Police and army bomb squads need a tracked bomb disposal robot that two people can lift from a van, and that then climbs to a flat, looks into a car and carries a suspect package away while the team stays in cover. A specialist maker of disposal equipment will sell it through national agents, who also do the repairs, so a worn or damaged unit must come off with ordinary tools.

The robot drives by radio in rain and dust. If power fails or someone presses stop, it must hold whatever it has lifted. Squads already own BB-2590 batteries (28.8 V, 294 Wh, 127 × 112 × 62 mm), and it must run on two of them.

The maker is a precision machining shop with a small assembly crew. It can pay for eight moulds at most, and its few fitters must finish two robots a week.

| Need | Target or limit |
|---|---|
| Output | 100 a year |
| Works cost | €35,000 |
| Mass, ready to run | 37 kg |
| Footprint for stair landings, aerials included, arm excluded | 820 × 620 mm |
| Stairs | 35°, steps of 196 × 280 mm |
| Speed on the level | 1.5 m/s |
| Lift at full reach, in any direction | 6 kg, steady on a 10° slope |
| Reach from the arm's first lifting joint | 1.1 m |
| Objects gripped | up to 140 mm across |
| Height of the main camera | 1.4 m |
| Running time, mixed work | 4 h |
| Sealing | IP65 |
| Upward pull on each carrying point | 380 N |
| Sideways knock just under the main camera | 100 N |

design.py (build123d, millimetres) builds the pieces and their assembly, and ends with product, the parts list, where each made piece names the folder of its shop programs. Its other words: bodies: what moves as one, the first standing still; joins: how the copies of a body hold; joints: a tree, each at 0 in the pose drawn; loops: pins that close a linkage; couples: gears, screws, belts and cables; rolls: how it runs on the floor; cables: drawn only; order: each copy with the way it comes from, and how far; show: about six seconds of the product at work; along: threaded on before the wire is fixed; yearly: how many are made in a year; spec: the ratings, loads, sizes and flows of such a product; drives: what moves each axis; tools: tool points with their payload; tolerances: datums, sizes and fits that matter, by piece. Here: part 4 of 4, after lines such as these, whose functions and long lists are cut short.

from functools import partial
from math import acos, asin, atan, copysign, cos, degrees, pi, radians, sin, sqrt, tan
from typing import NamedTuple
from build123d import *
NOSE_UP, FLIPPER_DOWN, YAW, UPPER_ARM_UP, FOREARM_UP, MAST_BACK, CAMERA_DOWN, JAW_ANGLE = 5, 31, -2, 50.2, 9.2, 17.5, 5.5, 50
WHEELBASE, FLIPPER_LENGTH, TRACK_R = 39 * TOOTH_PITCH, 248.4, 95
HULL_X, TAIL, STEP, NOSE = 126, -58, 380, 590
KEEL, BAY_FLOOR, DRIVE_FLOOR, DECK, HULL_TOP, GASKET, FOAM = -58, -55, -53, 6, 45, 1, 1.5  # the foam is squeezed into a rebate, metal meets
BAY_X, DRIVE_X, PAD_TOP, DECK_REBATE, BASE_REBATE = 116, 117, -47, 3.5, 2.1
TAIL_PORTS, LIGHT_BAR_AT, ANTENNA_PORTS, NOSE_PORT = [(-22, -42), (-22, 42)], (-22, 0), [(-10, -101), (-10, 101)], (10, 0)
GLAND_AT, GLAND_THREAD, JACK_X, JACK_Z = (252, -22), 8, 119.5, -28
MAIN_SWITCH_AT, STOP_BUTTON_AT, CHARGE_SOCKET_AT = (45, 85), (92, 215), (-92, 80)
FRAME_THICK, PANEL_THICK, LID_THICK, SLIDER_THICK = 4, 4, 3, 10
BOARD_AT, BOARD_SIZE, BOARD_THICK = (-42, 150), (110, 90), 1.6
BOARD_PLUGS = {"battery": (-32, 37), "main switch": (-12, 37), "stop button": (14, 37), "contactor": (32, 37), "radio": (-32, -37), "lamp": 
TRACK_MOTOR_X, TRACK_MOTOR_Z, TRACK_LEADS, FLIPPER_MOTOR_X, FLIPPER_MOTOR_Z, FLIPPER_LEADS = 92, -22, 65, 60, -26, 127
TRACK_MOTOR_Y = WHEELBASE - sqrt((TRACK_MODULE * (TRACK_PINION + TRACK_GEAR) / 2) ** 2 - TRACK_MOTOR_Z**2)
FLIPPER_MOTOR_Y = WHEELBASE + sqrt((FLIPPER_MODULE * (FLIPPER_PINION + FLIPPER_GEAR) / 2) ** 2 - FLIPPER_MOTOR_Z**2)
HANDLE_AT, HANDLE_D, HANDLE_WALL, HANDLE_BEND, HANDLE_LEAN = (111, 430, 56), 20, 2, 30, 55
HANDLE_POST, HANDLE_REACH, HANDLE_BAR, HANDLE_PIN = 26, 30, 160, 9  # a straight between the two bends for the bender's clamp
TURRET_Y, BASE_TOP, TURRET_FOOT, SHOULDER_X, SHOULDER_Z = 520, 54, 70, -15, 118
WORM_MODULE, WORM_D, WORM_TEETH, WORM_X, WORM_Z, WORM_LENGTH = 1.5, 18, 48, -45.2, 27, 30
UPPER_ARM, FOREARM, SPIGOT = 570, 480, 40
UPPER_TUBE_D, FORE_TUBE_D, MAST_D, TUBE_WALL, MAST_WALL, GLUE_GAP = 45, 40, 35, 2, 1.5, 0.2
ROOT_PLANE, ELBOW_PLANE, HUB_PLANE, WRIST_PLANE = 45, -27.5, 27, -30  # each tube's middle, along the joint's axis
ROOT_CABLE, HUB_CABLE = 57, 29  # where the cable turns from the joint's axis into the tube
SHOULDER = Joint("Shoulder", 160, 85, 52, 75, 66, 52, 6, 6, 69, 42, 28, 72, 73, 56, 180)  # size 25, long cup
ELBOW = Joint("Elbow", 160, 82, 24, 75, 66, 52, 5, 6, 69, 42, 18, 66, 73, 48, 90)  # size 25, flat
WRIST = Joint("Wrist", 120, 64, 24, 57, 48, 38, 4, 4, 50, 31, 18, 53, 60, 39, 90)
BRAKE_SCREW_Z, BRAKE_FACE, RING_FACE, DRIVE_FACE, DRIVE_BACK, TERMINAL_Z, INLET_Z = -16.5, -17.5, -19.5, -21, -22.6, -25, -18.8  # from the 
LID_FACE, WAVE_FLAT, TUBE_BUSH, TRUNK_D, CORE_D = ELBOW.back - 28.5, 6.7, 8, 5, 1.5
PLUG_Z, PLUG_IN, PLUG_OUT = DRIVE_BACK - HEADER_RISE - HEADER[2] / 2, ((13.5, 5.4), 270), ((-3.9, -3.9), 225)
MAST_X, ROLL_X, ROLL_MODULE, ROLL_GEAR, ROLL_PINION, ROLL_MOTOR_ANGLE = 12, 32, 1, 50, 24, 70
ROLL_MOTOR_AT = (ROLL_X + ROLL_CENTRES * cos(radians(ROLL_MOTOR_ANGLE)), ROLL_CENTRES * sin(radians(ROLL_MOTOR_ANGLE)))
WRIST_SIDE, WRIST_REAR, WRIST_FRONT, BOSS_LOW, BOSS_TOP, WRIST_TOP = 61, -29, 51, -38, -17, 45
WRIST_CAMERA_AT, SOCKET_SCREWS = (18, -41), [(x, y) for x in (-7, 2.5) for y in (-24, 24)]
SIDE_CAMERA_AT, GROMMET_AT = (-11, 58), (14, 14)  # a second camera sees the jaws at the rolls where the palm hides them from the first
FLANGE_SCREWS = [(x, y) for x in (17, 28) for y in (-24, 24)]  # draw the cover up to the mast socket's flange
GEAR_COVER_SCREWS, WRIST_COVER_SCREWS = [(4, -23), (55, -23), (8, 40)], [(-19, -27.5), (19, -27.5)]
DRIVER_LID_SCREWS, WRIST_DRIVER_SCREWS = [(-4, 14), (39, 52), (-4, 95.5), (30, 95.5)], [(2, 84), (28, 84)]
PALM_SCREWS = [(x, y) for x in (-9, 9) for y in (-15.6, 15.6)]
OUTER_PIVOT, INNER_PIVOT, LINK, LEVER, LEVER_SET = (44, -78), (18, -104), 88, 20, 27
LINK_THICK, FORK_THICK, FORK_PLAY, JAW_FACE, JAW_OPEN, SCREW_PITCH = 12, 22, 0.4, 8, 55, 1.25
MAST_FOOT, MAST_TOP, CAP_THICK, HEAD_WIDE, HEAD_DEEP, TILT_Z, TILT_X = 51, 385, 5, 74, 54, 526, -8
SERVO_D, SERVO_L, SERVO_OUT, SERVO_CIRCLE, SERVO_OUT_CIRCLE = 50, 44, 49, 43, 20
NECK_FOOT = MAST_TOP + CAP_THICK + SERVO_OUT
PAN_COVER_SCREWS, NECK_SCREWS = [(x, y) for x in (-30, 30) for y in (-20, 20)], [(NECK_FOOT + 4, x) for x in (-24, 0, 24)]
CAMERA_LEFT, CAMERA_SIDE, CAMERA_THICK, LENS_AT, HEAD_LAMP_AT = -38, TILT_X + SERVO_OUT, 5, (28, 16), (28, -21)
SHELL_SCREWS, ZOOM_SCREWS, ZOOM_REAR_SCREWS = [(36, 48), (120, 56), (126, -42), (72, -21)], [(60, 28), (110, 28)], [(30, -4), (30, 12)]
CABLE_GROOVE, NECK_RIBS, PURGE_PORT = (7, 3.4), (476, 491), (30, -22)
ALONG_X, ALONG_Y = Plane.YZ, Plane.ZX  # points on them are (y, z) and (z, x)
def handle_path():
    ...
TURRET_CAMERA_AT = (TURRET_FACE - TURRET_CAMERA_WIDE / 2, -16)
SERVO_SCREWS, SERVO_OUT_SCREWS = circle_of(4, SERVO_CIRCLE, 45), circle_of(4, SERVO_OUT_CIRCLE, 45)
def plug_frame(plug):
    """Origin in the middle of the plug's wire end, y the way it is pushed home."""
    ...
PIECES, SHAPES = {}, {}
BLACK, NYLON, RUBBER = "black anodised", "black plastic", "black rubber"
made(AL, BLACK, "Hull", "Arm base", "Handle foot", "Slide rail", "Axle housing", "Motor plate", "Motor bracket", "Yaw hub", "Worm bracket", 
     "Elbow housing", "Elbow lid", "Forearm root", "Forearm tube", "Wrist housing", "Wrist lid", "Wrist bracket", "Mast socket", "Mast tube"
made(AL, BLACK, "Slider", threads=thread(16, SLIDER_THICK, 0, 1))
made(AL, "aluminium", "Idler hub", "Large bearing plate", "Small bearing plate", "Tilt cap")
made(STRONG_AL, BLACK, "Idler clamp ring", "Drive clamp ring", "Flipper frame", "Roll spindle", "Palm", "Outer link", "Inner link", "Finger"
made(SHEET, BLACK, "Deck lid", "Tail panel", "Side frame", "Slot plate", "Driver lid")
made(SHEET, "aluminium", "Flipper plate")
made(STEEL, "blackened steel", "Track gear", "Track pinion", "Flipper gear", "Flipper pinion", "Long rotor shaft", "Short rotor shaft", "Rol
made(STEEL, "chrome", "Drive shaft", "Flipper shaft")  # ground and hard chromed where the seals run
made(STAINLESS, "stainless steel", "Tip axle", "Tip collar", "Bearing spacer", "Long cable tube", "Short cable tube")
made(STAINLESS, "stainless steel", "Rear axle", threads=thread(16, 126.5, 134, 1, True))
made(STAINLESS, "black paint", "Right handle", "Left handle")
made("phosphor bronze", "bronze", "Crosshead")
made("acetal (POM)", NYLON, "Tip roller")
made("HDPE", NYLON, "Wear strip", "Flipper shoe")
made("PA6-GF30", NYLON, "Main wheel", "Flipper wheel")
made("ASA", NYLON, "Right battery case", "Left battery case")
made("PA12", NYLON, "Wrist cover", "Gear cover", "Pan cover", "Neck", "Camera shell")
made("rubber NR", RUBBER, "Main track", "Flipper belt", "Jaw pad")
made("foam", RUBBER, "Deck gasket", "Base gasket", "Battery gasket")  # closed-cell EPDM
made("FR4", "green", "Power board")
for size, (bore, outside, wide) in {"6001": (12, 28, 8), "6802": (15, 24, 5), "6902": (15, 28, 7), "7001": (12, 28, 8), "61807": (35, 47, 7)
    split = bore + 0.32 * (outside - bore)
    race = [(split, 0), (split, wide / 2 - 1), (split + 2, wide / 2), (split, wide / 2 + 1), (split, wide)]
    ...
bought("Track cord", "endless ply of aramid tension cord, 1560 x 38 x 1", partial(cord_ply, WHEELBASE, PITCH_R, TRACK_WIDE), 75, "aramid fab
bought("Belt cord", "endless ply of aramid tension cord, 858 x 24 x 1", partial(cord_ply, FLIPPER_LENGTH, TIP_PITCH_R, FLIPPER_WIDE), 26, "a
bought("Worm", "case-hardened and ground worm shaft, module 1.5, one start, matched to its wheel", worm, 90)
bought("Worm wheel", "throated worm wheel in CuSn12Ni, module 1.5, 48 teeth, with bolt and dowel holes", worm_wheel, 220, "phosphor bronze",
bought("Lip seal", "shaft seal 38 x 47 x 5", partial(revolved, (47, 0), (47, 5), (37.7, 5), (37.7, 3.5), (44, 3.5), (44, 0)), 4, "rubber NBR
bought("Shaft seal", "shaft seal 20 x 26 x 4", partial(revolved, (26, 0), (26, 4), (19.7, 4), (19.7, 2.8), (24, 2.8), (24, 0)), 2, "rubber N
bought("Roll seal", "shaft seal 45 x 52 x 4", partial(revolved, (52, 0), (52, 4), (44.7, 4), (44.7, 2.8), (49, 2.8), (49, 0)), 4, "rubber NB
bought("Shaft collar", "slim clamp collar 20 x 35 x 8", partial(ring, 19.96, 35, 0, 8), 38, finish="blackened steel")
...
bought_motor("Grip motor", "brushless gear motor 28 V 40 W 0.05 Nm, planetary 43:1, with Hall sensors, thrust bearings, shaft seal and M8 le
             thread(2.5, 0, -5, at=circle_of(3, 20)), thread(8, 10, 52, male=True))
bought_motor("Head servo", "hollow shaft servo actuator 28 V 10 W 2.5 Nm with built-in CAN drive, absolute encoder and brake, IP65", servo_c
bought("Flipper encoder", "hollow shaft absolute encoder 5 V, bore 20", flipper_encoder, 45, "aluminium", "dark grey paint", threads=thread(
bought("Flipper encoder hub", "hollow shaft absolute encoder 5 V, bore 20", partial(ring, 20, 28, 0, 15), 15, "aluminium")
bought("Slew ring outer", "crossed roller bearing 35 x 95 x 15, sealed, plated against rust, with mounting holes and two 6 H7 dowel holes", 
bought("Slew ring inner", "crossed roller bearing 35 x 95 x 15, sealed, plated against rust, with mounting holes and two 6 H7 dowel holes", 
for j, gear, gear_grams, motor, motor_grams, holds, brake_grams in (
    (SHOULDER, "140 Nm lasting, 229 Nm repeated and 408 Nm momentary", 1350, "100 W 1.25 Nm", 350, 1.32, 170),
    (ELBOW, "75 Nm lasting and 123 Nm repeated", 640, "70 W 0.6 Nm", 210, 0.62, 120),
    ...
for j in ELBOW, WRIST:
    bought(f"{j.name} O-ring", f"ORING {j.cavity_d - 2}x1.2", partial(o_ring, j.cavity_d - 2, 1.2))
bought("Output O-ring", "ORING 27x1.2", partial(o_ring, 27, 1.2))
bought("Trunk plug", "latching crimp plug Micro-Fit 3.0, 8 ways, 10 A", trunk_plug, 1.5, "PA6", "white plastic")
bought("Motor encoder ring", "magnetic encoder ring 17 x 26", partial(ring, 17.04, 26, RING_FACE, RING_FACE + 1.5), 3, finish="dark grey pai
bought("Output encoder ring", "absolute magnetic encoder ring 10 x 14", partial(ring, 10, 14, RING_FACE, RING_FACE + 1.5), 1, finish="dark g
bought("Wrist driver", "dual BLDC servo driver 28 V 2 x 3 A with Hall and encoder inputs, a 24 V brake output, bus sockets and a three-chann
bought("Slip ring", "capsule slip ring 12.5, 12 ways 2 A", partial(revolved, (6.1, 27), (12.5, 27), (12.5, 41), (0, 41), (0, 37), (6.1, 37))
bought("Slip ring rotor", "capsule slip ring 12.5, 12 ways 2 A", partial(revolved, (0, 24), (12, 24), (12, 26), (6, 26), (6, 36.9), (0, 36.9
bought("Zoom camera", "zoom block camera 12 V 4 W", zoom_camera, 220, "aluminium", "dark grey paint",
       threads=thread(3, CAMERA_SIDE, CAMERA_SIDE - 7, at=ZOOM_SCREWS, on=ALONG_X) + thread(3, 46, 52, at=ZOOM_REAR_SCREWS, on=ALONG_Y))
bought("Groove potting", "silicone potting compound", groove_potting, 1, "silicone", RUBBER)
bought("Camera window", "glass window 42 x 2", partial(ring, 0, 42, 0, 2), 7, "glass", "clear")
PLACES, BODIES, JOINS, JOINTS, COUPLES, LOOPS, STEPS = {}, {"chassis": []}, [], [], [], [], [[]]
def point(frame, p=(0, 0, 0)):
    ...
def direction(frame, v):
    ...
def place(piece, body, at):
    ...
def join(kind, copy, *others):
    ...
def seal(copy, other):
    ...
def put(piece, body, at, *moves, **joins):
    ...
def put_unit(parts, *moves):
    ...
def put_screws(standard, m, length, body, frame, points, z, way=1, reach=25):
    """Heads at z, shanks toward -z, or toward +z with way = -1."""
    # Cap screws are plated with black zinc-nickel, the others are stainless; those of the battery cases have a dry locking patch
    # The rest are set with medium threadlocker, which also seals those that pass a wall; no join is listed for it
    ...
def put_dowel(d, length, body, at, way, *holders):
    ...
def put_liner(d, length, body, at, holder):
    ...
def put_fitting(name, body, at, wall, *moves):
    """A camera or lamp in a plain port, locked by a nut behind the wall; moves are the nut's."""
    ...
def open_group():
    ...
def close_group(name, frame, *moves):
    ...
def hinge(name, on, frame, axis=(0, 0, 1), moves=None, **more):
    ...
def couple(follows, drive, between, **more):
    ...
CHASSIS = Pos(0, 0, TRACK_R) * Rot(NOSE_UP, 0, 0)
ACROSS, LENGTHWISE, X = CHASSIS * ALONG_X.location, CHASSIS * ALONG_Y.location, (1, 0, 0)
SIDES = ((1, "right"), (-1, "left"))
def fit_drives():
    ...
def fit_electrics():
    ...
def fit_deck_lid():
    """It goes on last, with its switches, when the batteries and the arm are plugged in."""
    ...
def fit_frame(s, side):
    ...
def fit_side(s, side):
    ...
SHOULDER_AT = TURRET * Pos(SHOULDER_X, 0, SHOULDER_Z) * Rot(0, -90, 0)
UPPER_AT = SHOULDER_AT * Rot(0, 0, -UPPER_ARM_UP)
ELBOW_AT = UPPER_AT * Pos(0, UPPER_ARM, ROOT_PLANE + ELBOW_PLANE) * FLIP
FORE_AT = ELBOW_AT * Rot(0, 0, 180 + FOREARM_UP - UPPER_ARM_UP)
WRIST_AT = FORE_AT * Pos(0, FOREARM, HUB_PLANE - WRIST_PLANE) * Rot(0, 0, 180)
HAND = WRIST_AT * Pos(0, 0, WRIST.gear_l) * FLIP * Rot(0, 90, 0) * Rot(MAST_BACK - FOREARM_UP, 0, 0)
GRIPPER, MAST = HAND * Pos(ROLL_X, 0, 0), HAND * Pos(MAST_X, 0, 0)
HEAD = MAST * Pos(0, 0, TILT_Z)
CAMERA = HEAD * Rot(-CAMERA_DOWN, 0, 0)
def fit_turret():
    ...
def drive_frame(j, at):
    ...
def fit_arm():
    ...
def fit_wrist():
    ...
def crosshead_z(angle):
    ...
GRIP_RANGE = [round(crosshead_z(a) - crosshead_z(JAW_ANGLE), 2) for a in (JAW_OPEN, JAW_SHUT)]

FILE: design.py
def fit_gripper():
    palm = put("Palm", "gripper", GRIPPER, -70)
    put_screws("ISO4762", 3, 10, "gripper", GRIPPER, PALM_SCREWS, -58, -1)
    middle = GRIPPER * Pos(0, 0, crosshead_z(JAW_ANGLE))
    crosshead = put("Crosshead", "crosshead", middle * Rot(90, 0, 0), (0, -45, 0))
    JOINTS.append({"name": "grip", "type": "slide", "on": "gripper", "moves": "crosshead", "at": point(middle), "axis": direction(middle, (0, 0, 1)), "range": GRIP_RANGE})
    hinge("grip screw", "gripper", GRIPPER * Pos(0, 0, -50))
    couple("grip screw", "grip", ["Grip motor output-1", crosshead], ratio=-360 / SCREW_PITCH)
    for s, side in SIDES:
        flat, ends = GRIPPER * Rot(0, 0, 90 - 90 * s) * Rot(90, 0, 0), []
        for kind, pivot in ("Inner", INNER_PIVOT), ("Outer", OUTER_PIVOT):
            at, body = flat * Pos(*pivot) * Rot(0, 0, JAW_ANGLE), f"{side} {kind.lower()} link"
            open_group()
            link_copy = put(f"{kind} link", body, at)
            for y in 0, -LINK:
                put("Link bush", body, at * Pos(0, y), 20, press=link_copy)
            close_group(body, flat, (50, 0, 0))
            put_dowel(5, FORK_THICK, "gripper", at * Pos(0, 0, -FORK_THICK / 2), 1, palm)
            hinge(body, "gripper", at)
            ends.append(at * Pos(0, -LINK) * Rot(0, 0, -JAW_ANGLE))
        open_group()
        finger = put("Finger", f"{side} finger", ends[0])
        put("Jaw pad", f"{side} finger", ends[0] * Rot(0, 90, 0), -15, glue=finger)
        close_group(f"{side} jaw", ends[0], (0, -60, 0))
        for end in ends:
            put_dowel(5, FORK_THICK, f"{side} finger", end * Pos(0, 0, -FORK_THICK / 2), 1, finger)
        hinge(f"{side} finger", f"{side} outer link", ends[1])
        normal, lever = direction(flat, (0, 0, 1)), flat * Pos(*OUTER_PIVOT) * Rot(0, 0, JAW_ANGLE - LEVER_SET)
        LOOPS.append({"between": ["crosshead", f"{side} outer link"], "type": "slot", "at": point(lever, (-LEVER, 0, 0)), "axis": normal, "along": direction(flat, X)})
        LOOPS.append({"between": [f"{side} finger", f"{side} inner link"], "at": point(ends[0]), "axis": normal})


def fit_head():
    seal(socket := put("Mast socket", "wrist", HAND, 70), "Wrist cover-1")
    put_screws("ISO4762", 4, 12, "wrist", HAND, SOCKET_SCREWS, MAST_FOOT)
    put_screws("TAPPING", 2.9, 13, "wrist", HAND, FLANGE_SCREWS, MAST_FOOT)
    mast = put("Mast tube", "wrist", MAST * Pos(0, 0, MAST_FOOT) * Rot(0, 0, 90), 70, glue=socket)
    lengthwise, across = MAST * ALONG_Y.location, CAMERA * ALONG_X.location
    put_dowel(4, 40, "wrist", lengthwise * Pos(MAST_FOOT + SPIGOT / 2, 0, -20), -1, socket, mast)
    pan, tilt = MAST * Pos(0, 0, MAST_TOP + CAP_THICK), HEAD * ALONG_X.location * Pos(0, 0, TILT_X)
    open_group()
    cap = put("Mast cap", "wrist", MAST, glue=mast)
    servo, output = put_unit([("Head servo", "wrist", pan), ("Head servo output", "neck", pan)], 20)
    seal(servo, cap)
    put_screws("ISO4762", 3, 12, "wrist", MAST, SERVO_SCREWS, MAST_TOP, -1)
    seal(put("Pan cover", "wrist", MAST, 65), cap)
    put_screws("TAPPING", 2.9, 13, "wrist", MAST, PAN_COVER_SCREWS, MAST_TOP, -1)
    close_group("mast head", MAST, SPIGOT + 15)
    put_dowel(4, MAST_D, "wrist", lengthwise * Pos(MAST_TOP - SPIGOT / 2, 0, -MAST_D / 2), -1, cap, mast)
    seal(foot := put("Neck foot", "neck", MAST, 20), output)
    put_liner(10, 8, "neck", MAST * Pos(0, 0, NECK_FOOT), foot)
    put_screws("ISO4762", 3, 10, "neck", MAST, SERVO_OUT_SCREWS, NECK_FOOT + 4)
    seal(neck := put("Neck", "neck", MAST, 25), foot)
    for s, _ in SIDES:
        put_screws("ISO7380", 3, 8, "neck", lengthwise, NECK_SCREWS, s * HEAD_DEEP / 2, s)
    servo, output = put_unit([("Head servo", "neck", tilt), ("Head servo output", "camera", across * Pos(0, 0, TILT_X))], 60)
    seal(servo, neck)
    put_screws("ISO4762", 3, 10, "neck", tilt, SERVO_SCREWS, -4, -1)
    outside = CAMERA_SIDE + CAMERA_THICK
    open_group()
    seal(plate := put("Camera plate", "camera", across * Pos(0, 0, CAMERA_SIDE)), output)
    STEPS[-1].append({"put": [potting := place("Groove potting", "camera", across * Pos(0, 0, CAMERA_SIDE))], "in_place": "poured"})
    join("glue", potting, plate)
    close_group("camera side", across, 20)
    put_screws("ISO10642", 3, 10, "camera", across, SERVO_OUT_SCREWS, outside)
    put("Tilt cap", "camera", across * Pos(0, 0, outside), 15, glue=plate)
    put("Zoom camera", "camera", CAMERA, (0, 100, 0))
    put_screws("ISO10642", 3, 10, "camera", across, ZOOM_SCREWS, outside)
    front = CAMERA * ALONG_Y.location
    open_group()
    seal(shell := put("Camera shell", "camera", CAMERA), plate)
    put("Camera window", "camera", front * Pos(*LENS_AT, 130), 15, glue=shell)
    put_fitting("Lamp", "camera", front * Pos(*HEAD_LAMP_AT, 132), 8, -24, (0, 78, 0))
    close_group("camera shell", CAMERA, (-100, 0, 0))
    put_screws("TAPPING", 2.9, 13, "camera", across, SHELL_SCREWS, outside)
    put_screws("ISO7380", 3, 20, "camera", front, ZOOM_REAR_SCREWS, 30, -1)
    put_screws("TAPPING", 2.9, 13, "camera", front, [PURGE_PORT], 30, -1)
    hinge("pan", "wrist", pan * Pos(0, 0, SERVO_L), moves="neck", range=[-177.5, 177.5])
    hinge("tilt", "neck", tilt * Pos(0, 0, SERVO_L), moves="camera", range=[CAMERA_DOWN - 45, CAMERA_DOWN + 90])


def fit_driver_lid():
    across, outside = HAND * ALONG_X.location, WRIST_SIDE + LID_THICK
    open_group()
    seal(put("Driver lid", "wrist", across * Pos(0, 0, WRIST_SIDE)), "Wrist cover-1")
    put("Wrist driver", "wrist", HAND, (-20, 0, 0))
    put_screws("ISO7380", 3, 8, "wrist", across, WRIST_DRIVER_SCREWS, outside)
    close_group("driver", across, 40)
    put_screws("ISO7380", 3, 8, "wrist", across, WRIST_COVER_SCREWS, outside)
    put_screws("TAPPING", 2.9, 13, "wrist", across, DRIVER_LID_SCREWS, outside)


def fit_handle(s, side):
    x, y, z = HANDLE_AT
    at, end = CHASSIS * Pos(s * x, y, z), handle_path()[-1]
    open_group()
    foot = put("Handle foot", "chassis", at)
    bar = put(f"{side.title()} handle", "chassis", at, 30, glue=foot)
    put_dowel(4, 28, "chassis", at * Pos(-14, 0, HANDLE_PIN) * Rot(0, 90, 0), -s, foot, bar)
    close_group(f"{side} handle", at, 60)
    put_screws("ISO4762", 5, 16, "chassis", at, [(0, -16.5), (0, 16.5)], 7)
    put("Handle grip", "chassis", at * Pos(s * end.X, end.Y + 152, end.Z) * Rot(90, 0, 0), 165, glue=bar)


fit_drives()
fit_electrics()
for s, side in SIDES:
    fit_frame(s, side)
    fit_side(s, side)
fit_turret()
fit_arm()
fit_wrist()
fit_gripper()
fit_head()
fit_driver_lid()
for s, side in SIDES:
    fit_handle(s, side)
fit_deck_lid()

# ---------------------------------------------------------------- electrics
CABLES = []


def way(body, frame, *points):
    return [(body, Vector(point(frame, p))) for p in points]


def cable(d, corners):
    """Straight runs between the corners, joined by bends of a little over three diameters."""
    radius, points = 3.1 * d, [p for _, p in corners]
    runs = [(b - a).normalized() for a, b in zip(points, points[1:])]
    through = [(*corners[0], runs[0])]
    for (body, corner), before, after in zip(corners[1:], runs, runs[1:]):
        half, middle = radians(before.get_angle(after)) / 2, (before + after).normalized()
        if half < 0.01:
            through.append((body, corner, middle))
        else:
            lead, rise = radius * tan(half), (after - before).normalized() * radius * (1 / cos(half) - 1)
            through += [(body, corner - before * lead, before), (body, corner + rise, middle), (body, corner + after * lead, after)]
    through.append((*corners[-1], runs[-1]))
    CABLES.append({"d": d, "finish": RUBBER, "through": [[body, [round(v, 2) for v in p], [round(v, 4) for v in heading]] for body, p, heading in through]})


def socket(unit, number):
    """The top of a socket in the bay, and the top of the board at one of its plugs."""
    if unit == "Board":
        return BOARD_AT[0] + BOARD_PLUGS[number][0], BOARD_AT[1] + BOARD_PLUGS[number][1], PAD_TOP + BOARD_THICK
    box, (x, y) = BAY_UNITS[unit][0], SOCKETS[unit][number]
    return box[0] + x, box[1] + y, PAD_TOP + box[4] + 3


def out_of(unit, number, level):
    x, y, z = socket(unit, number)
    return [(x, y, z), (x, y, level)]


def into(unit, number, level):
    return out_of(unit, number, level)[::-1]


def hull_cable(d, *points):
    cable(d, way("chassis", CHASSIS, *points))


def wire_hull():
    for (s, _), number in zip(SIDES, (1, 0)):
        y, z = GLAND_AT
        hull_cable(6, (s * 162.6, 238, 22), (s * 163.6, 261, 22), (s * 167, y, z), (s * 98, y, z), (s * 72, 256, -4), *into("Fuse block", number, -4))
        x, y = s * (TRACK_MOTOR_X - TRACK_LEADS), TRACK_MOTOR_Y - 34
        hull_cable(6, *out_of("Track driver", number, 0.7), (x, 360, -7), (x, y, -7))
        hull_cable(3, *out_of("Track driver", 6 + number, -12), (60 + 10 * number, 352, -12), (x, 360 + 10 * number, -12), (x, y, -12))
    for d, level, start, end in (
        (6, 0.7, ("Fuse block", 2), ("Contactor", 0)), (6, 0.7, ("Contactor", 1), ("Track driver", 2)), (5, -1, ("Contactor", 2), ("Branch block", 0)), (5, -3, ("Branch block", 1), ("Flipper driver", 4)),
        (4, -10, ("Fuse block", 3), ("Board", "battery")), (3, -7, ("Board", "contactor"), ("Contactor", 4)), (3, -14, ("Board", "radio"), ("Radio", 3)),
        (4, -8, ("Board", "computer"), ("Computer", 0)), (3, -11, ("Radio", 2), ("Computer", 1)), (3, -10, ("Track driver", 5), ("Flipper driver", 3)),
    ):
        hull_cable(d, *out_of(*start, level), *into(*end, level))
    hull_cable(3, *out_of("Computer", 5, -7), (100, 120, -7), (108, 270, -11), *into("Track driver", 3, -11))
    switch_end = DECK + LID_THICK - 28
    hull_cable(3, (*MAIN_SWITCH_AT, switch_end), (*MAIN_SWITCH_AT, -32), (10, 120, -22), *into("Board", "main switch", -16))
    hull_cable(3, (*STOP_BUTTON_AT, switch_end), (*STOP_BUTTON_AT, -32), (20, 205, -26), *into("Board", "stop button", -22))
    hull_cable(4, (*CHARGE_SOCKET_AT, switch_end), (*CHARGE_SOCKET_AT, -34), (-108, 110, -30), (-108, 170, -16), (-30, 200, -16), *into("Fuse block", 4, -10))
    (z, camera_x), (_, lamp_x) = TAIL_PORTS
    hull_cable(3, (camera_x, -34, z), (camera_x, -20, z), (-20, -10, -10), *into("Computer", 2, -10))
    hull_cable(3, (lamp_x, -34, z), (lamp_x, -16, z), (-4, -16, -30), (-4, 76, -30), *into("Board", "lamp", -26))
    hull_cable(2, (0, -43, z), (0, -32, z), (14, -22, -14), *into("Computer", 7, -14))
    for number, (z, x) in enumerate(ANTENNA_PORTS):
        hull_cable(2.5, (x, -44, z), (x, -28, z), (-76, -24, -4), *into("Radio", number, -6))
    x, z = FLIPPER_MOTOR_X - FLIPPER_LEADS, FLIPPER_MOTOR_Z
    hull_cable(5, *out_of("Flipper driver", 0, -5), (x + 4, 396, -7.5), (x, 420, 8), (x, 488, 8), (x, 488, z), (x, FLIPPER_MOTOR_Y - 29, z))
    hull_cable(3, *out_of("Flipper driver", 2, -11), (-70, 372, -11), (-70, 398, -11), (-80, 420, 8), (-86, 470, 8), (-86, WHEELBASE - 18.3, 8))
    hull_cable(4, *out_of("Flipper driver", 1, -6), (WORM_X, 406, -6), (WORM_X, 406, WORM_Z - 15.5))
    hull_cable(3, *out_of("Computer", 4, -12), (22, 80, -12), (5, 280, -12), (8, 345, -8), (10, 398, -7), (14, 422, 15), (14, 528, 15), (0, 548, NOSE_PORT[0]), (0, NOSE - 28, NOSE_PORT[0]))
    hull_cable(3, *out_of("Computer", 3, -5), (0, 20, -4), (-20, 150, -4), *into("Branch block", 3, -6))


def slack(body, frame, plane, start, end):
    """The waves in which the trunk lies along a tube."""
    return way(body, frame, *[(12 * (-1) ** k, y, plane) for k, y in enumerate(range(start, end, 55))])


def wire_arm():
    def from_plug(j, body, at):
        return way(body, drive_frame(j, at), (0, 0, DRIVE_BACK), (0, 0, 0))

    def to_socket(j, body, at, x, plane):
        inlet = j.back + INLET_Z - 0.5
        return way(body, at, (x, 110, plane - 5), (x, 68, plane - 6), (0, 46, inlet), (0, j.cavity_d / 2 - 2, inlet))

    def into_turret(y):
        return way("turret", SHOULDER_AT, (-62, y, SHOULDER_X), (-42.5, y, -31))

    trunk = way("chassis", CHASSIS, *out_of("Branch block", 2, 2.5), (-8, 290, 2.5), (-8, 345, -8.5), (-2, 398, -8.5), (-2, 422, 14), (0, TURRET_Y - 1.4, 14), (0, TURRET_Y - 1.4, 32))
    cable(TRUNK_D, trunk + into_turret(-1.4) + way("turret", SHOULDER_AT, (-31, -1.4, SHOULDER.back - 20)))
    z, x = TURRET_CAMERA_AT
    video = way("chassis", CHASSIS, *out_of("Computer", 6, -4), (20, 75, -4), (-1, 270, -8), (3, 398, -8), (3, 422, 14), (4, TURRET_Y + 2.6, 14), (0, TURRET_Y + 2.6, 40))
    cable(2.5, video + into_turret(2.6) + way("turret", SHOULDER_AT, (-34, 2.6, -46), (-33, 2.6, -57), (-24, 16, -63), (x, 24, z), (x, 62, z)))
    root = way("upper arm", UPPER_AT, (0, 0, ROOT_CABLE), (0, 53, ROOT_CABLE), (9, 78, ROOT_PLANE + 7), (9, 120, ROOT_PLANE + 5)) + slack("upper arm", UPPER_AT, ROOT_PLANE, 175, UPPER_ARM - 140)
    cable(TRUNK_D, from_plug(SHOULDER, "turret", SHOULDER_AT) + root + to_socket(ELBOW, "upper arm", ELBOW_AT, 8, ELBOW_PLANE))
    root = way("forearm", FORE_AT, (0, 0, HUB_CABLE), (0, 58, HUB_CABLE), (8, 78, HUB_PLANE), (8, 110, HUB_PLANE)) + slack("forearm", FORE_AT, HUB_PLANE, 155, FOREARM - 140)
    cable(TRUNK_D, from_plug(ELBOW, "upper arm", ELBOW_AT) + root + to_socket(WRIST, "forearm", WRIST_AT, 7, WRIST_PLANE))
    cable(TRUNK_D, from_plug(WRIST, "forearm", WRIST_AT) + way("wrist", HAND, (14.2, 0, 0), (14.2, 21, 26), (54, 19, 32), (54, 19, 60)))
    for j, body, at in (SHOULDER, "turret", SHOULDER_AT), (ELBOW, "upper arm", ELBOW_AT), (WRIST, "forearm", WRIST_AT):
        r, frame = j.lead_r, drive_frame(j, at)
        cable(3, way(body, frame, (-r, 0, 0), (-r, 0, -18), (4.5 - r, -1.5, TERMINAL_Z)))
        cable(1.5, way(body, frame, (2.6 - r, 3, -10), (-r, 3, -14), (-r, 3, -18), (4.5 - r, 3, TERMINAL_Z)))
        for x in -0.75, 0.75:
            inlet = [(x - 1.4, 31, -20), (x - 1.4, 25.5 + x, PLUG_Z)] if j is SHOULDER else [(x, j.cavity_d / 2 - 2, INLET_Z - 0.5), (x, 17 + x, INLET_Z - 0.5), (x, 17 + x, PLUG_Z)]
            cable(CORE_D, way(body, frame, *inlet) + way(body, frame * plug_frame(PLUG_IN), (-2 * x, -8 - x, 0), (-2 * x, 0, 0)))
            cable(CORE_D, way(body, frame * plug_frame(PLUG_OUT), (2 * x, 0, 0), (x, -5.5, 0), (x, -5.5, DRIVE_BACK - PLUG_Z)))


def wire_wrist():
    x, y = ROLL_MOTOR_AT
    cable(2, way("wrist", HAND, (53, 28, 60), (53, 28, 52), (x + 2, y, 42), (x + 2, y, 36)))
    cable(2.5, way("wrist", HAND, (53, 24, 60), (53, 24, 52), (x + 2, y - 5, 42), (x + 2, y - 5, 36)))
    cable(2.5, way("wrist", HAND, (55, 3, 60), (55, 3, 30), (ROLL_X + 6.2, 0.8, 30)))
    cable(2.5, way("gripper", GRIPPER, (6, 0, 25.4), (12.5, 0, 25.2)))
    x, y = WRIST_CAMERA_AT
    cable(2.5, way("wrist", HAND, (52, -1.5, 60), (52, -1.5, 35), (22, -21, 34), (14, -15, 14), (14, y, 14), (x, y, -2), (x, y, -10)))
    x, y = SIDE_CAMERA_AT
    cable(2.5, way("wrist", HAND, (49, 34, 66), (44, 35, 60), (44, 39, 39), (14, 39, 39), (14, 39, 14), (14, y + 8, 14), (x + 3, y + 8, 14), (x, y, 0), (x, y, -10)))
    pan = MAST_TOP + CAP_THICK

    def up_the_mast(y, x, across):
        return way("wrist", HAND, (52, y, 60), (52, y, 28), (ROLL_X - 3, y - 2, 28), (MAST_X + x, across + 4, 28), (MAST_X + x, across + 4, 50), (MAST_X + 8, across, 64))

    cable(2.5, up_the_mast(15, 2, 3) + way("wrist", MAST, (8, 3, pan)))
    side = lambda y: way("wrist", MAST, (8, 2 * y, pan - 22), (0, y, pan - 7), (0, y, pan + 10)) + way("neck", MAST, (0, y, NECK_FOOT + 14), (-24, 3 * y, TILT_Z - 45))
    cable(2.5, up_the_mast(12.5, 0, 0.5) + side(1.3) + way("neck", HEAD, (-24, 0, -7), (TILT_X, 0, -7)))
    groove = CAMERA_SIDE + CABLE_GROOVE[1] / 2
    tilt = way("neck", HEAD, (-24, 0, 0), (0, 0, 0)) + way("camera", CAMERA, (groove, 0, 0), (groove, 54, 0), (26, 60, -4), (26, 61, LENS_AT[0] - 23))
    cable(2, up_the_mast(10.5, 1, -2) + side(-1.3) + tilt)
    z, x = HEAD_LAMP_AT
    cable(3, way("camera", CAMERA, (2 * LENS_AT[1] - CAMERA_SIDE, 80, z), (x, 80, z), (x, 104, z)))


wire_hull()
wire_arm()
wire_wrist()

def copies_of(name):
    shape = SHAPES[name]()
    return [at * shape for at in PLACES[name]]


if __name__ == "__main__":
    assembly = Compound(children=[
        *copies_of("Hull"),  # Hull
        *copies_of("Axle housing"),  # Axle housing
        *copies_of("Bearing 61807 inner"),  # Bearing 61807 inner
        *copies_of("Bearing 61807 outer"),  # Bearing 61807 outer
        *copies_of("Lip seal"),  # Lip seal
        *copies_of("Drive shaft"),  # Drive shaft
        *copies_of("Shaft bush"),  # Shaft bush
        *copies_of("Shaft seal"),  # Shaft seal
        *copies_of("Gear key"),  # Gear key
        *copies_of("Cap screw M4x12"),  # Cap screw M4x12
        *copies_of("Track gear"),  # Track gear
        *copies_of("Circlip"),  # Circlip
        *copies_of("Motor bracket"),  # Motor bracket
        *copies_of("Bearing 6001 inner"),  # Bearing 6001 inner
        *copies_of("Bearing 6001 outer"),  # Bearing 6001 outer
        *copies_of("Flipper motor"),  # Flipper motor
        *copies_of("Flipper motor output"),  # Flipper motor output
        *copies_of("Flipper pinion"),  # Flipper pinion
        *copies_of("Countersunk screw M5x14"),  # Countersunk screw M5x14
        *copies_of("Flipper gear"),  # Flipper gear
        *copies_of("Shaft collar"),  # Shaft collar
        *copies_of("Flipper encoder"),  # Flipper encoder
        *copies_of("Flipper encoder hub"),  # Flipper encoder hub
        *copies_of("Countersunk screw M3x12"),  # Countersunk screw M3x12
        *copies_of("Flipper shaft"),  # Flipper shaft
        *copies_of("Gear pin"),  # Gear pin
        *copies_of("Motor plate"),  # Motor plate
        *copies_of("Track motor"),  # Track motor
        *copies_of("Track motor output"),  # Track motor output
        *copies_of("Track pinion"),  # Track pinion
        *copies_of("Radio"),  # Radio
        *copies_of("Cap screw M3x8"),  # Cap screw M3x8
        *copies_of("Computer"),  # Computer
        *copies_of("Contactor"),  # Contactor
        *copies_of("Fuse block"),  # Fuse block
        *copies_of("Branch block"),  # Branch block
        *copies_of("Track driver"),  # Track driver
        *copies_of("Flipper driver"),  # Flipper driver
        *copies_of("Power board"),  # Power board
        *copies_of("Tail panel"),  # Tail panel
        *copies_of("Button screw M3x10"),  # Button screw M3x10
        *copies_of("Fixed camera"),  # Fixed camera
        *copies_of("Panel nut"),  # Panel nut
        *copies_of("Lamp"),  # Lamp
        *copies_of("Light bar"),  # Light bar
        *copies_of("Video antenna"),  # Video antenna
        *copies_of("Data antenna"),  # Data antenna
        *copies_of("Battery gland"),  # Battery gland
        *copies_of("Deck gasket"),  # Deck gasket
        *copies_of("Side frame"),  # Side frame
        *copies_of("Case standoff"),  # Case standoff
        *copies_of("Slot plate"),  # Slot plate
        *copies_of("Slide rail"),  # Slide rail
        *copies_of("Wear strip"),  # Wear strip
        *copies_of("Button screw M4x8"),  # Button screw M4x8
        *copies_of("Button screw M5x12"),  # Button screw M5x12
        *copies_of("Button screw M4x10"),  # Button screw M4x10
        *copies_of("Battery gasket"),  # Battery gasket
        *copies_of("Right battery case"),  # Right battery case
        *copies_of("Battery"),  # Battery
        *copies_of("Wide washer M4"),  # Wide washer M4
        *copies_of("Slider"),  # Slider
        *copies_of("Cap screw M5x20"),  # Cap screw M5x20
        *copies_of("Cap screw M6x70"),  # Cap screw M6x70
        *copies_of("Rear axle"),  # Rear axle
        *copies_of("Idler hub"),  # Idler hub
        *copies_of("Bearing spacer"),  # Bearing spacer
        *copies_of("Bearing 6902 inner"),  # Bearing 6902 inner
        *copies_of("Bearing 6902 outer"),  # Bearing 6902 outer
        *copies_of("Wide washer M6"),  # Wide washer M6
        *copies_of("Button screw M6x12"),  # Button screw M6x12
        *copies_of("Main wheel"),  # Main wheel
        *copies_of("Idler clamp ring"),  # Idler clamp ring
        *copies_of("Cap screw M5x16"),  # Cap screw M5x16
        *copies_of("Track cord"),  # Track cord
        *copies_of("Main track"),  # Main track
        *copies_of("Flipper wheel"),  # Flipper wheel
        *copies_of("Drive clamp ring"),  # Drive clamp ring
        *copies_of("Support washer"),  # Support washer
        *copies_of("Flipper key"),  # Flipper key
        *copies_of("Flipper frame"),  # Flipper frame
        *copies_of("Tip jack screw"),  # Tip jack screw
        *copies_of("Jack lock nut"),  # Jack lock nut
        *copies_of("Flipper shoe"),  # Flipper shoe
        *copies_of("Button screw M4x12"),  # Button screw M4x12
        *copies_of("Tip axle"),  # Tip axle
        *copies_of("Tip collar"),  # Tip collar
        *copies_of("Tip roller"),  # Tip roller
        *copies_of("Bearing 6802 inner"),  # Bearing 6802 inner
        *copies_of("Bearing 6802 outer"),  # Bearing 6802 outer
        *copies_of("Wide washer M8"),  # Wide washer M8
        *copies_of("Button screw M8x16"),  # Button screw M8x16
        *copies_of("Belt cord"),  # Belt cord
        *copies_of("Flipper belt"),  # Flipper belt
        *copies_of("Flipper plate"),  # Flipper plate
        *copies_of("Button screw M3x8"),  # Button screw M3x8
        *copies_of("Left battery case"),  # Left battery case
        *copies_of("Arm base"),  # Arm base
        *copies_of("Base gasket"),  # Base gasket
        *copies_of("Slew ring outer"),  # Slew ring outer
        *copies_of("Slew ring inner"),  # Slew ring inner
        *copies_of("Cap screw M4x16"),  # Cap screw M4x16
        *copies_of("Turret"),  # Turret
        *copies_of("Dowel 6x50"),  # Dowel 6x50
        *copies_of("Reducer dowel"),  # Reducer dowel
        *copies_of("Yaw hub"),  # Yaw hub
        *copies_of("Worm wheel"),  # Worm wheel
        *copies_of("Cap screw M4x50"),  # Cap screw M4x50
        *copies_of("Worm bracket"),  # Worm bracket
        *copies_of("Worm"),  # Worm
        *copies_of("Bearing 7001 inner"),  # Bearing 7001 inner
        *copies_of("Bearing 7001 outer"),  # Bearing 7001 outer
        *copies_of("Worm shim"),  # Worm shim
        *copies_of("Turret motor"),  # Turret motor
        *copies_of("Turret motor output"),  # Turret motor output
        *copies_of("Cap screw M3x10"),  # Cap screw M3x10
        *copies_of("Dowel 6x16"),  # Dowel 6x16
        *copies_of("Dowel 4x16"),  # Dowel 4x16
        *copies_of("Shoulder stator"),  # Shoulder stator
        *copies_of("Long rotor shaft"),  # Long rotor shaft
        *copies_of("Tube bush"),  # Tube bush
        *copies_of("Shoulder rotor"),  # Shoulder rotor
        *copies_of("Rotor shim"),  # Rotor shim
        *copies_of("Large bearing plate"),  # Large bearing plate
        *copies_of("Shoulder circular spline"),  # Shoulder circular spline
        *copies_of("Shoulder flexspline"),  # Shoulder flexspline
        *copies_of("Shoulder wave generator"),  # Shoulder wave generator
        *copies_of("Shoulder reducer O-ring"),  # Shoulder reducer O-ring
        *copies_of("Sealing washer M3"),  # Sealing washer M3
        *copies_of("Cap screw M3x30"),  # Cap screw M3x30
        *copies_of("Output O-ring"),  # Output O-ring
        *copies_of("Long cable tube"),  # Long cable tube
        *copies_of("Shoulder brake"),  # Shoulder brake
        *copies_of("Shoulder brake disc"),  # Shoulder brake disc
        *copies_of("Cap screw M2.5x16"),  # Cap screw M2.5x16
        *copies_of("Motor encoder ring"),  # Motor encoder ring
        *copies_of("Output encoder ring"),  # Output encoder ring
        *copies_of("Shoulder drive"),  # Shoulder drive
        *copies_of("Cap screw M2.5x6"),  # Cap screw M2.5x6
        *copies_of("Trunk plug"),  # Trunk plug
        *copies_of("Turret camera housing"),  # Turret camera housing
        *copies_of("Cap screw M3x12"),  # Cap screw M3x12
        *copies_of("Upper arm root"),  # Upper arm root
        *copies_of("Cap screw M6x16"),  # Cap screw M6x16
        *copies_of("Cable liner 8x35"),  # Cable liner 8x35
        *copies_of("Upper arm tube"),  # Upper arm tube
        *copies_of("Elbow housing"),  # Elbow housing
        *copies_of("Cable liner 8x11"),  # Cable liner 8x11
        *copies_of("Dowel 4x45"),  # Dowel 4x45
        *copies_of("Elbow stator"),  # Elbow stator
        *copies_of("Short rotor shaft"),  # Short rotor shaft
        *copies_of("Elbow rotor"),  # Elbow rotor
        *copies_of("Elbow circular spline"),  # Elbow circular spline
        *copies_of("Elbow flexspline"),  # Elbow flexspline
        *copies_of("Elbow wave generator"),  # Elbow wave generator
        *copies_of("Elbow reducer O-ring"),  # Elbow reducer O-ring
        *copies_of("Cap screw M3x16"),  # Cap screw M3x16
        *copies_of("Short cable tube"),  # Short cable tube
        *copies_of("Elbow brake"),  # Elbow brake
        *copies_of("Elbow brake disc"),  # Elbow brake disc
        *copies_of("Elbow drive"),  # Elbow drive
        *copies_of("Elbow lid"),  # Elbow lid
        *copies_of("Elbow O-ring"),  # Elbow O-ring
        *copies_of("Button screw M2.5x6"),  # Button screw M2.5x6
        *copies_of("Forearm root"),  # Forearm root
        *copies_of("Cable liner 8x40"),  # Cable liner 8x40
        *copies_of("Forearm tube"),  # Forearm tube
        *copies_of("Wrist housing"),  # Wrist housing
        *copies_of("Cable liner 8x8"),  # Cable liner 8x8
        *copies_of("Dowel 4x40"),  # Dowel 4x40
        *copies_of("Wrist stator"),  # Wrist stator
        *copies_of("Wrist rotor"),  # Wrist rotor
        *copies_of("Small bearing plate"),  # Small bearing plate
        *copies_of("Wrist circular spline"),  # Wrist circular spline
        *copies_of("Wrist flexspline"),  # Wrist flexspline
        *copies_of("Wrist wave generator"),  # Wrist wave generator
        *copies_of("Wrist reducer O-ring"),  # Wrist reducer O-ring
        *copies_of("Wrist brake"),  # Wrist brake
        *copies_of("Wrist brake disc"),  # Wrist brake disc
        *copies_of("Wrist drive"),  # Wrist drive
        *copies_of("Wrist lid"),  # Wrist lid
        *copies_of("Wrist O-ring"),  # Wrist O-ring
        *copies_of("Wrist bracket"),  # Wrist bracket
        *copies_of("Sealing washer M4"),  # Sealing washer M4
        *copies_of("Roll spindle"),  # Roll spindle
        *copies_of("Grip motor"),  # Grip motor
        *copies_of("Grip motor output"),  # Grip motor output
        *copies_of("Countersunk screw M2.5x8"),  # Countersunk screw M2.5x8
        *copies_of("Roll motor"),  # Roll motor
        *copies_of("Roll motor output"),  # Roll motor output
        *copies_of("Roll pinion"),  # Roll pinion
        *copies_of("Gear cover"),  # Gear cover
        *copies_of("Roll seal"),  # Roll seal
        *copies_of("Wrist cover"),  # Wrist cover
        *copies_of("Slip ring"),  # Slip ring
        *copies_of("Slip ring rotor"),  # Slip ring rotor
        *copies_of("Grommet"),  # Grommet
        *copies_of("Palm"),  # Palm
        *copies_of("Crosshead"),  # Crosshead
        *copies_of("Inner link"),  # Inner link
        *copies_of("Link bush"),  # Link bush
        *copies_of("Dowel 5x22"),  # Dowel 5x22
        *copies_of("Outer link"),  # Outer link
        *copies_of("Finger"),  # Finger
        *copies_of("Jaw pad"),  # Jaw pad
        *copies_of("Mast socket"),  # Mast socket
        *copies_of("Tapping screw 2.9x13"),  # Tapping screw 2.9x13
        *copies_of("Mast tube"),  # Mast tube
        *copies_of("Mast cap"),  # Mast cap
        *copies_of("Head servo"),  # Head servo
        *copies_of("Head servo output"),  # Head servo output
        *copies_of("Pan cover"),  # Pan cover
        *copies_of("Dowel 4x35"),  # Dowel 4x35
        *copies_of("Neck foot"),  # Neck foot
        *copies_of("Cable liner 10x8"),  # Cable liner 10x8
        *copies_of("Neck"),  # Neck
        *copies_of("Camera plate"),  # Camera plate
        *copies_of("Groove potting"),  # Groove potting
        *copies_of("Countersunk screw M3x10"),  # Countersunk screw M3x10
        *copies_of("Tilt cap"),  # Tilt cap
        *copies_of("Zoom camera"),  # Zoom camera
        *copies_of("Camera shell"),  # Camera shell
        *copies_of("Camera window"),  # Camera window
        *copies_of("Button screw M3x20"),  # Button screw M3x20
        *copies_of("Driver lid"),  # Driver lid
        *copies_of("Wrist driver"),  # Wrist driver
        *copies_of("Handle foot"),  # Handle foot
        *copies_of("Right handle"),  # Right handle
        *copies_of("Dowel 4x28"),  # Dowel 4x28
        *copies_of("Handle grip"),  # Handle grip
        *copies_of("Left handle"),  # Left handle
        *copies_of("Deck lid"),  # Deck lid
        *copies_of("Main switch"),  # Main switch
        *copies_of("Stop button"),  # Stop button
        *copies_of("Charge socket"),  # Charge socket
    ])


def drive(joint, motor, rated, peak, speed, number=1, moving="output", brake=True):
    fixed = f"{motor} stator" if moving == "rotor" else motor
    return {"joint": joint, "by": [f"{fixed}-{number}", f"{motor} {moving}-{number}"], "rated": rated, "peak": peak, "speed": speed, "brake": brake}


product = {
    "name": "Tracked bomb disposal robot",
    "yearly": 100,
    "pieces": PIECES,
    "bodies": BODIES,
    "joins": JOINS,
    "joints": JOINTS,
    "couples": COUPLES,
    "loops": LOOPS,
    # The shoulder's dowel holes are reamed in a trial assembly, through the bought reducer too; the three pieces are then washed, and stay together as a set
    "tolerances": {"together": [["Turret", "Large bearing plate"]]},
    "rolls": {"along": [0, 1, 0], "wheels": [["right idler", "Main wheel-1"], ["left idler", "Main wheel-3"]], "driven_by": "right idler"},
    "drives": [
        drive("right track", "Track motor", 12.5, 30, 1150),  # 0.54 Nm x 18 x 68/44 x 0.85; the peak at 24 A; 1.74 m/s on the level at 28 V
        drive("left track", "Track motor", 12.5, 30, 1150, 2),
        drive("flippers", "Flipper motor", 100, 140, 30),  # 0.21 Nm x 230 x 55/17 x 0.65; 6 kg at full reach asks 96; the clutch slips at the peak
        drive("turret", "Turret motor", 50, 80, 19, brake=False),  # 0.085 Nm x 43 x 0.75 x 48 x 0.4; the worm locks itself
        drive("shoulder", "Shoulder", 140, 229, 20, moving="rotor"),  # the reducer's limits; 1.25 Nm x 160 x 0.75 is 150, and the brake holds 211
        drive("elbow", "Elbow", 72, 123, 30, moving="rotor"),  # 0.6 Nm x 160 x 0.75; the brake holds 99
        drive("wrist", "Wrist", 26, 50, 40, moving="rotor"),  # 0.3 Nm x 120 x 0.75; the brake holds 38
        drive("wrist roll", "Roll motor", 5.2, 7.2, 60),  # 0.014 Nm x 316 x 50/24 x 0.6, less 0.3 for the lip seal's drag
        drive("grip", "Grip motor", 1900, 2400, 3.5, brake=False),  # 0.05 Nm x 43 x 0.75 on M8, which locks itself; 180 N at each jaw or more; homed on its shut jaws, and counted from there
        drive("pan", "Head servo", 2.5, 5, 60),
        drive("tilt", "Head servo", 2.5, 5, 60, 2),
    ],
    # Load limit, on the flippers: 6 kg at full reach within 45 degrees of ahead or astern, and all round within 0.8 m of the turret; 3 kg at full reach all round.
    # Each leaves it steady on 10 degrees. The computer weighs the load by the shoulder's current, reads the joints and its inertial sensor, and stops a slew or reach that would pass the limit.
    "tools": [{"on": "Palm-1", "at": point(GRIPPER, (0, 0, -190)), "payload_kg": 6}],
    # Rails
    #   28.8 V, 36 A: two batteries, each through its 25 A fuse and ideal diode, on 6 mm leads of 2 x 2.5 mm2; the drivers limit their draw to this
    #   charge, 33 V 2 x 4 A: from the deck's socket to each battery ahead of its diode, fused; with flat batteries it also moves the flippers
    #   28.8 V drives, 36 A: behind the contactor, on 2 x 4 mm2; its coil runs through the stop button and a transistor that the computer's watchdog holds on;
    #     what braking motors feed back goes into the track driver's resistor, as the diodes block it
    #   branches: 20 A fuse to the flipper driver on 2 x 2.5 mm2, 10 A to the arm's drives, 2 A to the arm's 12 V
    #   12 V 2 A (radio, cameras, lamps) and 5 V 2.5 A (computer, encoders): converters on the power board, behind its 5 A fuse and the main switch
    # Loads
    #   track motors: track driver, 24 A peak each on 3 x 2.5 mm2; their Hall sensors and brakes on a 3 mm cable each
    #   flipper motor with Hall sensors and brake, turret motor and encoder, flipper encoder: flipper driver, 8 A peak each, on 5, 4 and 3 mm cables
    #   arm trunk, from the branch block and looped through each joint drive on two plugs: eight loose ETFE cores in a 5 mm braided sleeve, so that a joint's twist runs on into the slack in the tubes;
    #     2 x 1 mm2 for the drives, which together draw 8 A at most, and a pair each for 12 V, CAN and single-pair Ethernet
    #   shoulder, elbow, wrist: stator and brake on leads that come up through the joint's own drive, which reads both encoder rings
    #   roll motor, grip motor with Hall sensors (through the slip ring): wrist driver, 3 A peak each
    #   roll encoder and roll brake (24 V 0.1 A): the wrist driver's encoder input and brake output, on a 2.5 mm cable of their own
    #   both wrist cameras, head servos with their own drives, zoom camera and head lamp: the wrist driver's bus and video sockets
    #   nose, tail and turret cameras, light bar, radio, CAN to the drivers: computer; tail lamp, main switch, stop button, contactor coil: power board; no fan
    "cables": CABLES,
    "order": STEPS[0],
    "show": [
        {"move": {"right track": -180, "left track": -180, "tilt": -35}, "seconds": 1},
        {"move": {"turret": -25, "shoulder": -22, "elbow": -14, "wrist": 20, "wrist roll": 90, "grip": GRIP_RANGE[0]}, "seconds": 1.5},
        {"move": {"grip": 12}, "seconds": 0.7},
        {"move": {"turret": 30, "shoulder": 35, "elbow": -25, "wrist": -15, "pan": 60, "tilt": 0}, "seconds": 1.8},
        {"move": {"flippers": 60, "right track": 0, "left track": 0}, "seconds": 1.2},
        {"move": {"turret": 0, "shoulder": 0, "elbow": 0, "wrist": 0, "wrist roll": 0, "grip": 0, "pan": 0, "flippers": 0}, "seconds": 1.5},
    ],
    "spec": {
        "grams": 37000,
        "volts": 28.8, "run_hours": 4,
        "ip": 65,  # of hull, battery cases, arm, roll gears and head; to be tested
        "loads": [
            {"on": "Right handle-1", "newtons": 380, "way": [0, 0, 1], "at": point(CHASSIS * Pos(*HANDLE_AT), handle_path()[-1] + Vector(0, HANDLE_BAR / 2, 0))},
            {"on": "Palm-1", "newtons": 60, "way": [0, 0, -1], "at": point(GRIPPER, (0, 0, -100))},
            {"on": "Neck-1", "newtons": 100, "way": [1, 0, 0], "at": point(MAST, (0, 0, NECK_FOOT + 10))},
            {"joint": "flippers", "newton_metres": 140},
        ],
    },
}
